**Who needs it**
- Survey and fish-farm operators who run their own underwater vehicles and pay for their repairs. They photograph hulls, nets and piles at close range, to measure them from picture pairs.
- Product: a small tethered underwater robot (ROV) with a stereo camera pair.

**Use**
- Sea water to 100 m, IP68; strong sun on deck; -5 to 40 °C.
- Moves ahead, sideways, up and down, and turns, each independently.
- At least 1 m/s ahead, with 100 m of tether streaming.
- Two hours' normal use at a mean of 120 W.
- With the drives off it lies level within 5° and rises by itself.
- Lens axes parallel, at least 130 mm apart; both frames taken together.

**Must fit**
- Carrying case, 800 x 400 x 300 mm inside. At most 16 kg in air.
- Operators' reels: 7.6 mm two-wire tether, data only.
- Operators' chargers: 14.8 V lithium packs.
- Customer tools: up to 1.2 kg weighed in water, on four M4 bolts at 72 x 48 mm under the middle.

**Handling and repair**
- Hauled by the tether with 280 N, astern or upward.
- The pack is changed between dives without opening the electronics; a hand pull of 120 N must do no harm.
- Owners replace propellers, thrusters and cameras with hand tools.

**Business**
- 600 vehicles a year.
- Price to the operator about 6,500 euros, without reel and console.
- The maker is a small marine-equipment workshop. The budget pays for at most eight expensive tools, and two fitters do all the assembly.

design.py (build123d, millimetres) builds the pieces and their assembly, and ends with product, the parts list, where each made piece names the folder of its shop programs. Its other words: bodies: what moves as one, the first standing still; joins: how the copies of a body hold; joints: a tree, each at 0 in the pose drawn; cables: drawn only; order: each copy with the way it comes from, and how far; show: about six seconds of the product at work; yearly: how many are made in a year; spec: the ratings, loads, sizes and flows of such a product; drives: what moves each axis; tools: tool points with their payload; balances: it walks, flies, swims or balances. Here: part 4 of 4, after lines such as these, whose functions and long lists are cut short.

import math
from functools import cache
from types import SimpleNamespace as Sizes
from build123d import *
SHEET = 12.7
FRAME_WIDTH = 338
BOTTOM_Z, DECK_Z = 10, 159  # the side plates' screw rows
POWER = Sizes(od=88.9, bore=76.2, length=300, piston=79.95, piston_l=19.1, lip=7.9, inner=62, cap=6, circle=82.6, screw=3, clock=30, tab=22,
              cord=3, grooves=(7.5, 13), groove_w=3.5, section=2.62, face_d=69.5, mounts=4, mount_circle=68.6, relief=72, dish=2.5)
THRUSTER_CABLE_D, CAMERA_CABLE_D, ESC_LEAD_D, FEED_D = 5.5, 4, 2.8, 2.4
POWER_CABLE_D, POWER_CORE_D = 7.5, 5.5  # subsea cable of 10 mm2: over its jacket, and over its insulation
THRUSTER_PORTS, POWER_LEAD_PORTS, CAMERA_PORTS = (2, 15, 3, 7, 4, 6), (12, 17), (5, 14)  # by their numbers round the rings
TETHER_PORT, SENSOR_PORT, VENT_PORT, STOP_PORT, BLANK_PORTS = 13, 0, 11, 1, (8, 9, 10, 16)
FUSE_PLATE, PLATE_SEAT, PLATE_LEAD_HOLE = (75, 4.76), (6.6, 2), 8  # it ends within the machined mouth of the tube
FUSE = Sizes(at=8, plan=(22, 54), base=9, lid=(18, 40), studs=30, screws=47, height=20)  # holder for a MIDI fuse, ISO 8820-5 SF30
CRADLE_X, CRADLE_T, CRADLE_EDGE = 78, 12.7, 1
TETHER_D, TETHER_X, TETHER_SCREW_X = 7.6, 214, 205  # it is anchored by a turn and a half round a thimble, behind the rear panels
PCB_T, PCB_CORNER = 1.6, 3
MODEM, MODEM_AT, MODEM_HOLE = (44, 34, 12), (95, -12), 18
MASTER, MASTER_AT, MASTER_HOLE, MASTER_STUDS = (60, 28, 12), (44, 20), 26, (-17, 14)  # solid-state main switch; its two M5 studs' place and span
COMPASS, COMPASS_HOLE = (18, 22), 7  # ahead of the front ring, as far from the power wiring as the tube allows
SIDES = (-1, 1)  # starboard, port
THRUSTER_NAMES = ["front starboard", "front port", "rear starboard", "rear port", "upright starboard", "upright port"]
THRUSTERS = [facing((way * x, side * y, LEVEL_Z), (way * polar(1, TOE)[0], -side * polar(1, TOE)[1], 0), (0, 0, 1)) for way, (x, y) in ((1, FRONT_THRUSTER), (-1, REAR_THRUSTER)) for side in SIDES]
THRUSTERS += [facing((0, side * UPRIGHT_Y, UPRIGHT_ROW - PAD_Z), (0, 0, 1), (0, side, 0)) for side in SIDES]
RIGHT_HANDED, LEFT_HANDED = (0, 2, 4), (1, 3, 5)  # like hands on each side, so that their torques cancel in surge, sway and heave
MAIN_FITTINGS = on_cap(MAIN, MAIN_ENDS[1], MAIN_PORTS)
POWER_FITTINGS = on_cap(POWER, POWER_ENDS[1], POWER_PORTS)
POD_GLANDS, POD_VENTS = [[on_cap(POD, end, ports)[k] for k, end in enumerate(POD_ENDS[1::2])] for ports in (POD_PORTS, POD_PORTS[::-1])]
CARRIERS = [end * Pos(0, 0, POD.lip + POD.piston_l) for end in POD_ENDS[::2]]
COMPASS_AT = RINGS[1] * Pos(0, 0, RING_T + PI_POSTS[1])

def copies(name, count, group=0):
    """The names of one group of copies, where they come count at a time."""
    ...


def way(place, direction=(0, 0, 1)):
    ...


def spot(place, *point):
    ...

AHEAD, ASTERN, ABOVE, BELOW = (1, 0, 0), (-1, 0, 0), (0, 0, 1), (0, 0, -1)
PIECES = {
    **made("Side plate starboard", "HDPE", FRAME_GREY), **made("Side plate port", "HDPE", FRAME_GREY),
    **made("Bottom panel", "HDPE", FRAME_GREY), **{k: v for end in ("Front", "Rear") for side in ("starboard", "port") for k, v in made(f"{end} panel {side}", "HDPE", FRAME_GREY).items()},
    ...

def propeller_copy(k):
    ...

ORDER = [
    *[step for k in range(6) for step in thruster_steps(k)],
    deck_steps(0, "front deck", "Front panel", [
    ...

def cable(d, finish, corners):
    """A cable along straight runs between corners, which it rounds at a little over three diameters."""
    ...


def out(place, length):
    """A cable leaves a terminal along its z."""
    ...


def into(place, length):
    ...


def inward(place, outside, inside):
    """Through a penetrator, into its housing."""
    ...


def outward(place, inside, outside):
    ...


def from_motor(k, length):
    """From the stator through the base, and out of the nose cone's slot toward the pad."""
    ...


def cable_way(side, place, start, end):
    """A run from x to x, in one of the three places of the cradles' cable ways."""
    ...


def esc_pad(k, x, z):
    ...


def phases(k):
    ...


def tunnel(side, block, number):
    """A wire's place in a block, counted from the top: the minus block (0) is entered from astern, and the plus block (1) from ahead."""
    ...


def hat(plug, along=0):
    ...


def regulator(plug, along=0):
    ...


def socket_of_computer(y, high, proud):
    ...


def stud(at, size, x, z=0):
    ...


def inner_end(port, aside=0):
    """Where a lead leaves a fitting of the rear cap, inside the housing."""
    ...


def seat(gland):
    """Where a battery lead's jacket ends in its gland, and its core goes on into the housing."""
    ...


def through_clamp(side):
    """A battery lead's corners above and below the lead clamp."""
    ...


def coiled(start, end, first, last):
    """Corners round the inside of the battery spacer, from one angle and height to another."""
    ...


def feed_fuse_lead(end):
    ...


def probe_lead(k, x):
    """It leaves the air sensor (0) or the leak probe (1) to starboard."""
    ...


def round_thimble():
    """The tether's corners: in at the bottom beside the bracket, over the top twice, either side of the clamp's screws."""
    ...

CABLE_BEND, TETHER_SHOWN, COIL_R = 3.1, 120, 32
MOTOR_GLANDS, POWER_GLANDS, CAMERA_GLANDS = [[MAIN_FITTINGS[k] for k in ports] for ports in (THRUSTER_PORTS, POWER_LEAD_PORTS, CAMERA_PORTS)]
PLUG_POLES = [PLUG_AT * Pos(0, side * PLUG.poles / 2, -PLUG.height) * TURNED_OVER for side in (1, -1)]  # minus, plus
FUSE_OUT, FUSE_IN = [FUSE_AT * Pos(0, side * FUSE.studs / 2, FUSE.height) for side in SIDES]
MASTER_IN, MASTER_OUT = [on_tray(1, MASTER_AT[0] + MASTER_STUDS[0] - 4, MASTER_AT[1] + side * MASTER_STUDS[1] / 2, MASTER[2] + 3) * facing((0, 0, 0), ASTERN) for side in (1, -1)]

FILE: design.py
RED, JACKET, WHITE, YELLOW, BLUE = "red rubber", "black rubber", "white plastic", "yellow plastic", "blue plastic"
# Battery rail, 14.8 V: pack, its plug, 125 A main fuse in its housing, two leads, master switch with current sensor, plus and minus blocks, a link to each side.
#   Each lead is single-core subsea cable: 10 mm2 of fine tinned strands in TPE for 125 C, under a pressure-extruded PUR jacket, on which the glands seal.
#   Inside the housings the jacket is stripped off; the links are the same core. 0.3 m of each lies coiled behind the pack, so that the plug parts outside the tube's front mouth.
#   The path bears 100 A for good, which is four thrusters at their rating, and 180 A for 10 s, which is all six at their peak; the autopilot keeps the mean under 100 A.
#   Each of the six motors (24 A, 30 A peak) has its own 30 A speed controller, fed from the blocks by two 14 AWG leads, and reached by one three-core cable.
#   The regulator board takes 1.2 A from the port blocks by 1.5 mm2 leads, through a 5 A fuse at the plus block and its own 3 A fuse, and passes 14.8 V on to the tether modem (0.15 A).
# 5 V rail, 3 A: regulator board, autopilot board, then by the GPIO socket to the computer, whose USB sockets feed the two cameras (0.2 A each).
#   Each camera's cable has six cores: four for USB, and a pair that ends on the autopilot board's trigger plug, so that one pulse starts both frames.
# 3.3 V rail, 0.1 A: autopilot board to its own inertial sensor, and to compass, depth sensor, air sensor (all I2C) and leak probe.
# Throttle pulses go from the autopilot board to each speed controller. There are no brakes or encoders. The tether carries data only: modem, Ethernet, computer.
# Stop: the stop switch on the rear cap opens the master switch's control loop, which cuts the battery from all six drives.
#   The pulses also end within 0.22 s, by a watchdog on the autopilot board, when the computer's heartbeat does (disarm, link loss, a crash).
#   A leak only raises an alarm at the surface: the thrusters keep running, so that the pilot can drive up.
CABLES = [
    cable(POWER_CORE_D, RED, [*out(FUSE_IN, 20), *coiled(135, 635, 45, 64), *into(PLUG_POLES[1], 18)]),  # plug to main fuse
    cable(POWER_CORE_D, RED, [*out(FUSE_OUT, 18), *into(seat(POWER_FITTINGS[1]), POWER.cap + POWER.lip + POWER.piston_l + FUSE_PLATE[1] + FUSE.height + 18)]),  # battery plus, core from the main fuse
    cable(POWER_CORE_D, JACKET, [*out(seat(POWER_FITTINGS[2]), 58), *coiled(295, 670, 25, 36), *into(PLUG_POLES[0], 44)]),  # battery minus, core from the plug
    *[cable(POWER_CABLE_D, finish, [main.position, *through_clamp(side), *into(battery, 30)])  # battery minus and plus, in the sea
      for finish, side, main, battery in zip((JACKET, RED), SIDES, POWER_GLANDS, (POWER_FITTINGS[2], POWER_FITTINGS[1]))],
    cable(POWER_CORE_D, JACKET, [*out(tunnel(-1, 0, 4), 22), *into(tunnel(1, 0, 4), 22)]),  # link between the minus blocks
    cable(POWER_CORE_D, RED, [*out(tunnel(1, 1, 3), 60), *into(tunnel(-1, 1, 3), 60)]),  # link between the plus blocks
    cable(POWER_CORE_D, RED, [*out(MASTER_OUT, 3), *into(tunnel(1, 1, 0), 5)]),  # master switch to the plus blocks
    cable(POWER_CORE_D, RED, [*out(seat(POWER_GLANDS[1]), 14), (-52, 20, 213), (-30, 22, 215), *into(MASTER_IN, 5)]),  # battery plus, core to the master switch
    cable(POWER_CORE_D, JACKET, [*out(seat(POWER_GLANDS[0]), 13), *into(tunnel(-1, 0, 1), 5)]),  # battery minus, core to the minus blocks
    cable(THRUSTER_CABLE_D, JACKET, [*from_motor(0, 41), *cable_way(-1, 0, CRADLE_X + 9, -CRADLE_X - 7), (-175, -52, 149), (-201, -48, 162), *inward(MOTOR_GLANDS[0], 33, 14), *into(phases(0), 16)]),  # front starboard motor
    cable(THRUSTER_CABLE_D, JACKET, [*from_motor(1, 41), *cable_way(1, 0, CRADLE_X + 9, -CRADLE_X - 19), (-155, 40, 128), (-196, 31, 134), *inward(MOTOR_GLANDS[1], 40, 19), (-73, 30, 173), (-43, 30, 184), (-11, 25, 200), *into(phases(1), 6)]),  # front port motor
    cable(THRUSTER_CABLE_D, JACKET, [*from_motor(2, 34), (-131, -88, 149), (-172, -56, 149), (-209, -69, 145), *inward(MOTOR_GLANDS[2], 44, 97), *into(phases(2), 14)]),  # rear starboard motor
    cable(THRUSTER_CABLE_D, JACKET, [*from_motor(3, 36), (-134, 63, 147), (-171, 55, 151), (-207, 68, 131), *inward(MOTOR_GLANDS[3], 35, 19), (-57, 30, 166), *into(phases(3), 15)]),  # rear port motor
    cable(THRUSTER_CABLE_D, JACKET, [*from_motor(4, 22), (-21, -143, 108), *cable_way(-1, 1, -CRADLE_X + 11, -CRADLE_X - 25), (-158, -35, 121), (-200, -40, 118), *inward(MOTOR_GLANDS[4], 34, 40), (-45, -30, 148), *into(phases(4), 15)]),  # upright starboard motor
    cable(THRUSTER_CABLE_D, JACKET, [*from_motor(5, 20), (-20, 145, 108), *cable_way(1, 1, -CRADLE_X + 11, -CRADLE_X - 8), (-165, 52, 145), (-206, 39, 135), *inward(MOTOR_GLANDS[5], 34, 30), (-43, 36, 149), *into(phases(5), 11)]),  # upright port motor
    cable(CAMERA_CABLE_D, JACKET, [*out(CARRIERS[0], 20), *outward(POD_GLANDS[0], 76, 21), (197, -56, 169), (124, -52, 130), *cable_way(-1, -1, CRADLE_X + 10, -CRADLE_X - 14), (-163, -30, 106), (-209, -33, 124), *inward(CAMERA_GLANDS[0], 23, 17), (-94, -25, 157), (-46, -30, 165), *into(socket_of_computer(1, 11, 2.5), 6)]),  # starboard camera
    cable(CAMERA_CABLE_D, JACKET, [*out(CARRIERS[1], 41), *outward(POD_GLANDS[1], 17, 21), (193, 50, 160), (152, 55, 143), *cable_way(1, -1, CRADLE_X + 10, -CRADLE_X - 10), (-161, 34, 102), (-200, 5, 134), *inward(CAMERA_GLANDS[1], 29, 15), (-101, -25, 180), (-62, -29, 189), *into(socket_of_computer(19, 11, 2.5), 20)]),  # port camera
    cable(ESC_LEAD_D, JACKET, [*out(esc_pad(0, -12, -4), 12), (-92, -36, 186), *into(tunnel(-1, 0, 0), 12)]),  # controller 1, minus
    cable(ESC_LEAD_D, RED, [*out(esc_pad(0, -12, 4), 8), (-40, -19, 203), *into(tunnel(-1, 1, 1), 12)]),  # controller 1, plus
    cable(ESC_LEAD_D, JACKET, [*out(esc_pad(1, -12, -4), 9), (-89, 39, 200), *into(tunnel(1, 0, 0), 14)]),  # controller 2, minus
    cable(ESC_LEAD_D, RED, [*out(esc_pad(1, -12, 4), 9), (-39, 23, 192), *into(tunnel(1, 1, 1), 9)]),  # controller 2, plus
    cable(ESC_LEAD_D, JACKET, [*out(esc_pad(2, -12, 5), 21), (-92, -38, 193), *into(tunnel(-1, 0, 2), 12)]),  # controller 3, minus
    cable(ESC_LEAD_D, RED, [*out(esc_pad(2, -10, -1), 6), *into(tunnel(-1, 1, 2), 7)]),  # controller 3, plus
    cable(ESC_LEAD_D, JACKET, [*out(esc_pad(3, -12, 5), 19), (-87, 31, 195), *into(tunnel(1, 0, 2), 17)]),  # controller 4, minus
    cable(ESC_LEAD_D, RED, [*out(esc_pad(3, -10, -1), 6), *into(tunnel(1, 1, 2), 7)]),  # controller 4, plus
    cable(ESC_LEAD_D, JACKET, [*out(esc_pad(4, -12, 5), 12), (-75, -42, 154), *into(tunnel(-1, 0, 5), 25)]),  # controller 5, minus
    cable(ESC_LEAD_D, RED, [*out(esc_pad(4, -10, -1), 6), *into(tunnel(-1, 1, 5), 7)]),  # controller 5, plus
    cable(ESC_LEAD_D, JACKET, [*out(esc_pad(5, -12, 5), 16), (-92, 38, 154), *into(tunnel(1, 0, 5), 12)]),  # controller 6, minus
    cable(ESC_LEAD_D, RED, [*out(esc_pad(5, -10, -1), 6), *into(tunnel(1, 1, 5), 7)]),  # controller 6, plus
    cable(3, BLUE, [*out(stud(MODEM_AT, MODEM, 0, 8), 10), (12, 24, 164), (7, -2, 160), *into(socket_of_computer(-18, 7, 3), 7)]),  # Ethernet, modem to computer
    cable(2.5, RED, [*out(regulator("out"), 24), (88, 19, 142), (98, -36, 143), *into(hat("supply"), 20)]),  # 5 V, ground and battery sense
    cable(2.5, YELLOW, [*out(inner_end(TETHER_PORT), 4), (-70, 36, 184), (-22, 33, 179), (70, 25, 160), *into(stud(MODEM_AT, MODEM, -9, -8), 7)]),  # tether's pair to the modem
    cable(2, RED, [*out(regulator("modem"), 22), *into(stud(MODEM_AT, MODEM, -9, 0), 5)]),  # modem supply, two cores
    cable(FEED_D, JACKET, [*out(tunnel(1, 0, 3), 9), (-88, 26, 156), (-16, 36, 157), *into(regulator("in", 1.9), 30)]),  # regulator, minus
    cable(FEED_D, RED, [*out(tunnel(1, 1, 4), 9), *into(feed_fuse_lead(-1), 7)]),  # plus block to the regulator's fuse
    cable(FEED_D, RED, [*out(feed_fuse_lead(1), 4), (3, 14, 160), *into(regulator("in", -1.9), 24)]),  # regulator, plus
    cable(1.6, WHITE, [*out(inner_end(STOP_PORT), 2), (-92, 7, 213), (-38, 14, 216), (28, 21, 211), *into(stud(MASTER_AT, MASTER, 6, 8), 5)]),  # stop switch to master switch, two cores
    cable(1.6, WHITE, [*out(stud(MASTER_AT, MASTER, 16, 8), 7), (90, 12, 213), (93, -38, 206), *into(hat("current"), 17)]),  # current signal, three cores
    cable(1.6, WHITE, [*out(COMPASS_AT * Pos(COMPASS[0] / 2 - 3, 0, PCB_T + 4), 4), (148, -7, 185), (107, -35, 192), *into(hat("compass"), 16)]),  # compass, four cores
    cable(1.6, WHITE, [*out(inner_end(SENSOR_PORT), 2), (-65, -10, 219), *into(probe_lead(0, -4), 5)]),  # depth sensor to air sensor, four cores
    cable(1.6, WHITE, [*out(probe_lead(0, 4), 3), (14, -25, 211), *into(hat("depth"), 17)]),  # air sensor and depth sensor, four cores
    cable(1.3, WHITE, [*out(probe_lead(1, 4), 3), (30, -39, 161), *into(hat("leak"), 19)]),  # leak probe, two cores
    cable(1.3, WHITE, [*out(esc_pad(0, 11, -5), 6), (10, -24, 195), *into(hat("throttle", 6.35), 16)]),  # throttle 1, two cores
    cable(1.3, WHITE, [*out(esc_pad(1, 11, -5), 10), (4, 3, 194), (28, -30, 181), *into(hat("throttle", 3.81), 17)]),  # throttle 2, two cores
    cable(1.3, WHITE, [*out(esc_pad(2, 11, -5), 6), (6, -23, 170), *into(hat("throttle", 1.27), 16)]),  # throttle 3, two cores
    cable(1.3, WHITE, [*out(esc_pad(3, 11, -5), 9), (0, 8, 170), (24, -27, 167), *into(hat("throttle", -1.27), 17)]),  # throttle 4, two cores
    cable(1.3, WHITE, [*out(esc_pad(4, 11, -5), 5), (-11, -17, 142), *into(hat("throttle", -3.81), 19)]),  # throttle 5, two cores
    cable(1.3, WHITE, [*out(esc_pad(5, 11, -5), 9), (2, 6, 161), (14, -23, 164), *into(hat("throttle", -6.35), 17)]),  # throttle 6, two cores
    cable(1.3, BLUE, [*out(inner_end(CAMERA_PORTS[0], 3), 2), (-52, -31, 174), (14, -39, 183), *into(hat("trigger") * Pos(-2, 0), 14)]),  # starboard camera's trigger pair, which leaves its cable inside the gland
    cable(1.3, BLUE, [*out(inner_end(CAMERA_PORTS[1], 3), 2), (-104, -30, 180), (-88, -32, 182), *into(hat("trigger") * Pos(2, 0), 16)]),  # port camera's trigger pair, which leaves its cable inside the gland
    # The tether has a slack loop between its thimble and its penetrator; it runs on to the reel
    cable(TETHER_D, YELLOW, [round_thimble()[0] - Vector(TETHER_SHOWN, 0, 0), *round_thimble(), (-272, 28, 154), (-298, 24, 130), (-290, -20, 135), *into(MAIN_FITTINGS[TETHER_PORT], 21)]),
]

product = {
    "name": "Underwater ROV with six thrusters and a stereo camera rack",
    "yearly": 600,
    "pieces": PIECES,
    "bodies": {"frame": ["Side plate starboard-1"], **{f"{name} rotor": [f"Motor rotor-{k + 1}", f"Rotor base-{k + 1}", f"Rotor shaft-{k + 1}", f"Shaft collar-{k + 1}", f"Collar set screw-{k + 1}",
                                                              propeller_copy(k), *copies("Propeller screw", 2, k)] for k, name in enumerate(THRUSTER_NAMES)}},
    "joins": [
        *[join for n in range(1, 7) for join in ([f"Rotor shaft-{n}", f"Rotor base-{n}", "press"], [f"Motor rotor-{n}", f"Rotor base-{n}", "glue"], [f"Motor stator-{n}", f"Bearing tube-{n}", "glue"])],
        *[[bush, f"Bearing tube-{k + 1}", "press"] for k in range(6) for bush in copies("Sleeve bearing", 2, k)],
        *[[insert, f"Duct-{k + 1}", "press"] for k in range(6) for insert in copies("Pad insert", 4, k)], *[[f"Inlet ring-{n}", f"Duct-{n}", "glue"] for n in range(1, 7)],
        *[[f"Cradle liner-{n}", f"Cradle-{n}", "glue"] for n in (1, 2)], *[[f"Clamp liner-{n}", f"Battery clamp-{n}", "glue"] for n in (1, 2)],
        ["Battery-1", "Battery tube-1", "rests"], ["Battery spacer-1", "Battery tube-1", "rests"], ["Battery pad-1", "Battery flange-1", "glue"], ["Battery plug-1", "Battery-1", "press"],
        *[[f"Lens mask-{n}", f"Camera-{n}", "press"] for n in (1, 2)],
        *[[f"Cable tie-{k + 1}", esc, "tie"] for k in range(3) for esc in copies("Speed controller", 2, k)],
        *[[f"{half}-{n}", f"Camera tube-{(n + 1) // 2}", "clamp"] for half in ("Camera saddle", "Camera clamp") for n in range(1, 5)],
        *[join for n in range(1, 5) for join in ([f"Saddle dowel-{n}", f"Camera saddle-{n}", "press"], [f"Key pin-{n}", f"Camera flange-{n}", "press"])],
        *[[pin, f"{panel}-1", "press"] for k, panel in enumerate(panel for side in ("starboard", "port") for panel in ("Bottom panel", f"Front panel {side}", f"Rear panel {side}"))
          for pin in copies("Frame dowel", 2, k)],
    ],
    "joints": [{"name": f"{name} propeller", "type": "hinge", "on": "frame", "moves": f"{name} rotor", "at": spot(place, 0, 0, 0), "axis": way(place)} for name, place in zip(THRUSTER_NAMES, THRUSTERS)],
    # Direct drive, 0.02 N m an ampere: 24 A rated, and the controller's 30 A at most. At 3,500 rpm the propeller takes 0.43 N m and gives 53 N.
    "drives": [{"joint": f"{name} propeller", "by": [f"Motor stator-{k + 1}", f"Motor rotor-{k + 1}"], "rated": 0.48, "peak": 0.6, "speed": 21000, "brake": False} for k, name in enumerate(THRUSTER_NAMES)],
    # The payload, weighed in water, hangs under the middle. Two ballast plates come off, from opposite corners, for each 0.3 kg of it, so the vehicle stays level and just buoyant. The rack carries the cameras only.
    "tools": [{"on": "Bottom panel-1", "at": [0, 0, BOTTOM_Z - SHEET / 2], "payload_kg": 1.2}],
    "balances": True,  # it swims, trimmed to be just buoyant in sea water
    "cables": CABLES,
    "order": ORDER,
    "show": [{"move": {f"{name} propeller": -360 * turns * (1 if k in RIGHT_HANDED else -1) for k, (name, turns) in enumerate(zip(THRUSTER_NAMES, all_turns))}, "seconds": 1.5, "steady": True}
             for all_turns in ((0, 0, 0, 0, 3, 3), (-3, -3, 3, 3, 4, 4), (-6, 0, 0, 6, 5, 5), (-3, -3, -3, 9, 2, 2))],
    # In normal use it draws 120 W on the mean, of which 12 are the boards' and cameras', so the 266 Wh pack lasts 2 hours.
    "spec": {"grams": 12700, "size": [640, FRAME_WIDTH, None], "volts": 14.8, "watts": 120, "run_hours": 2, "depth_m": 100, "ip": 68, "use": "underwater, sea water", "celsius": [-5, 40],
             # Hauled by the tether with twice its weight, and the pull that opens the battery housing.
             "loads": [*({"on": "Tether thimble-1", "newtons": 280, "way": list(pull)} for pull in (ASTERN, ABOVE)), {"on": "Battery flange-1", "newtons": 120, "way": list(AHEAD)}]},
}
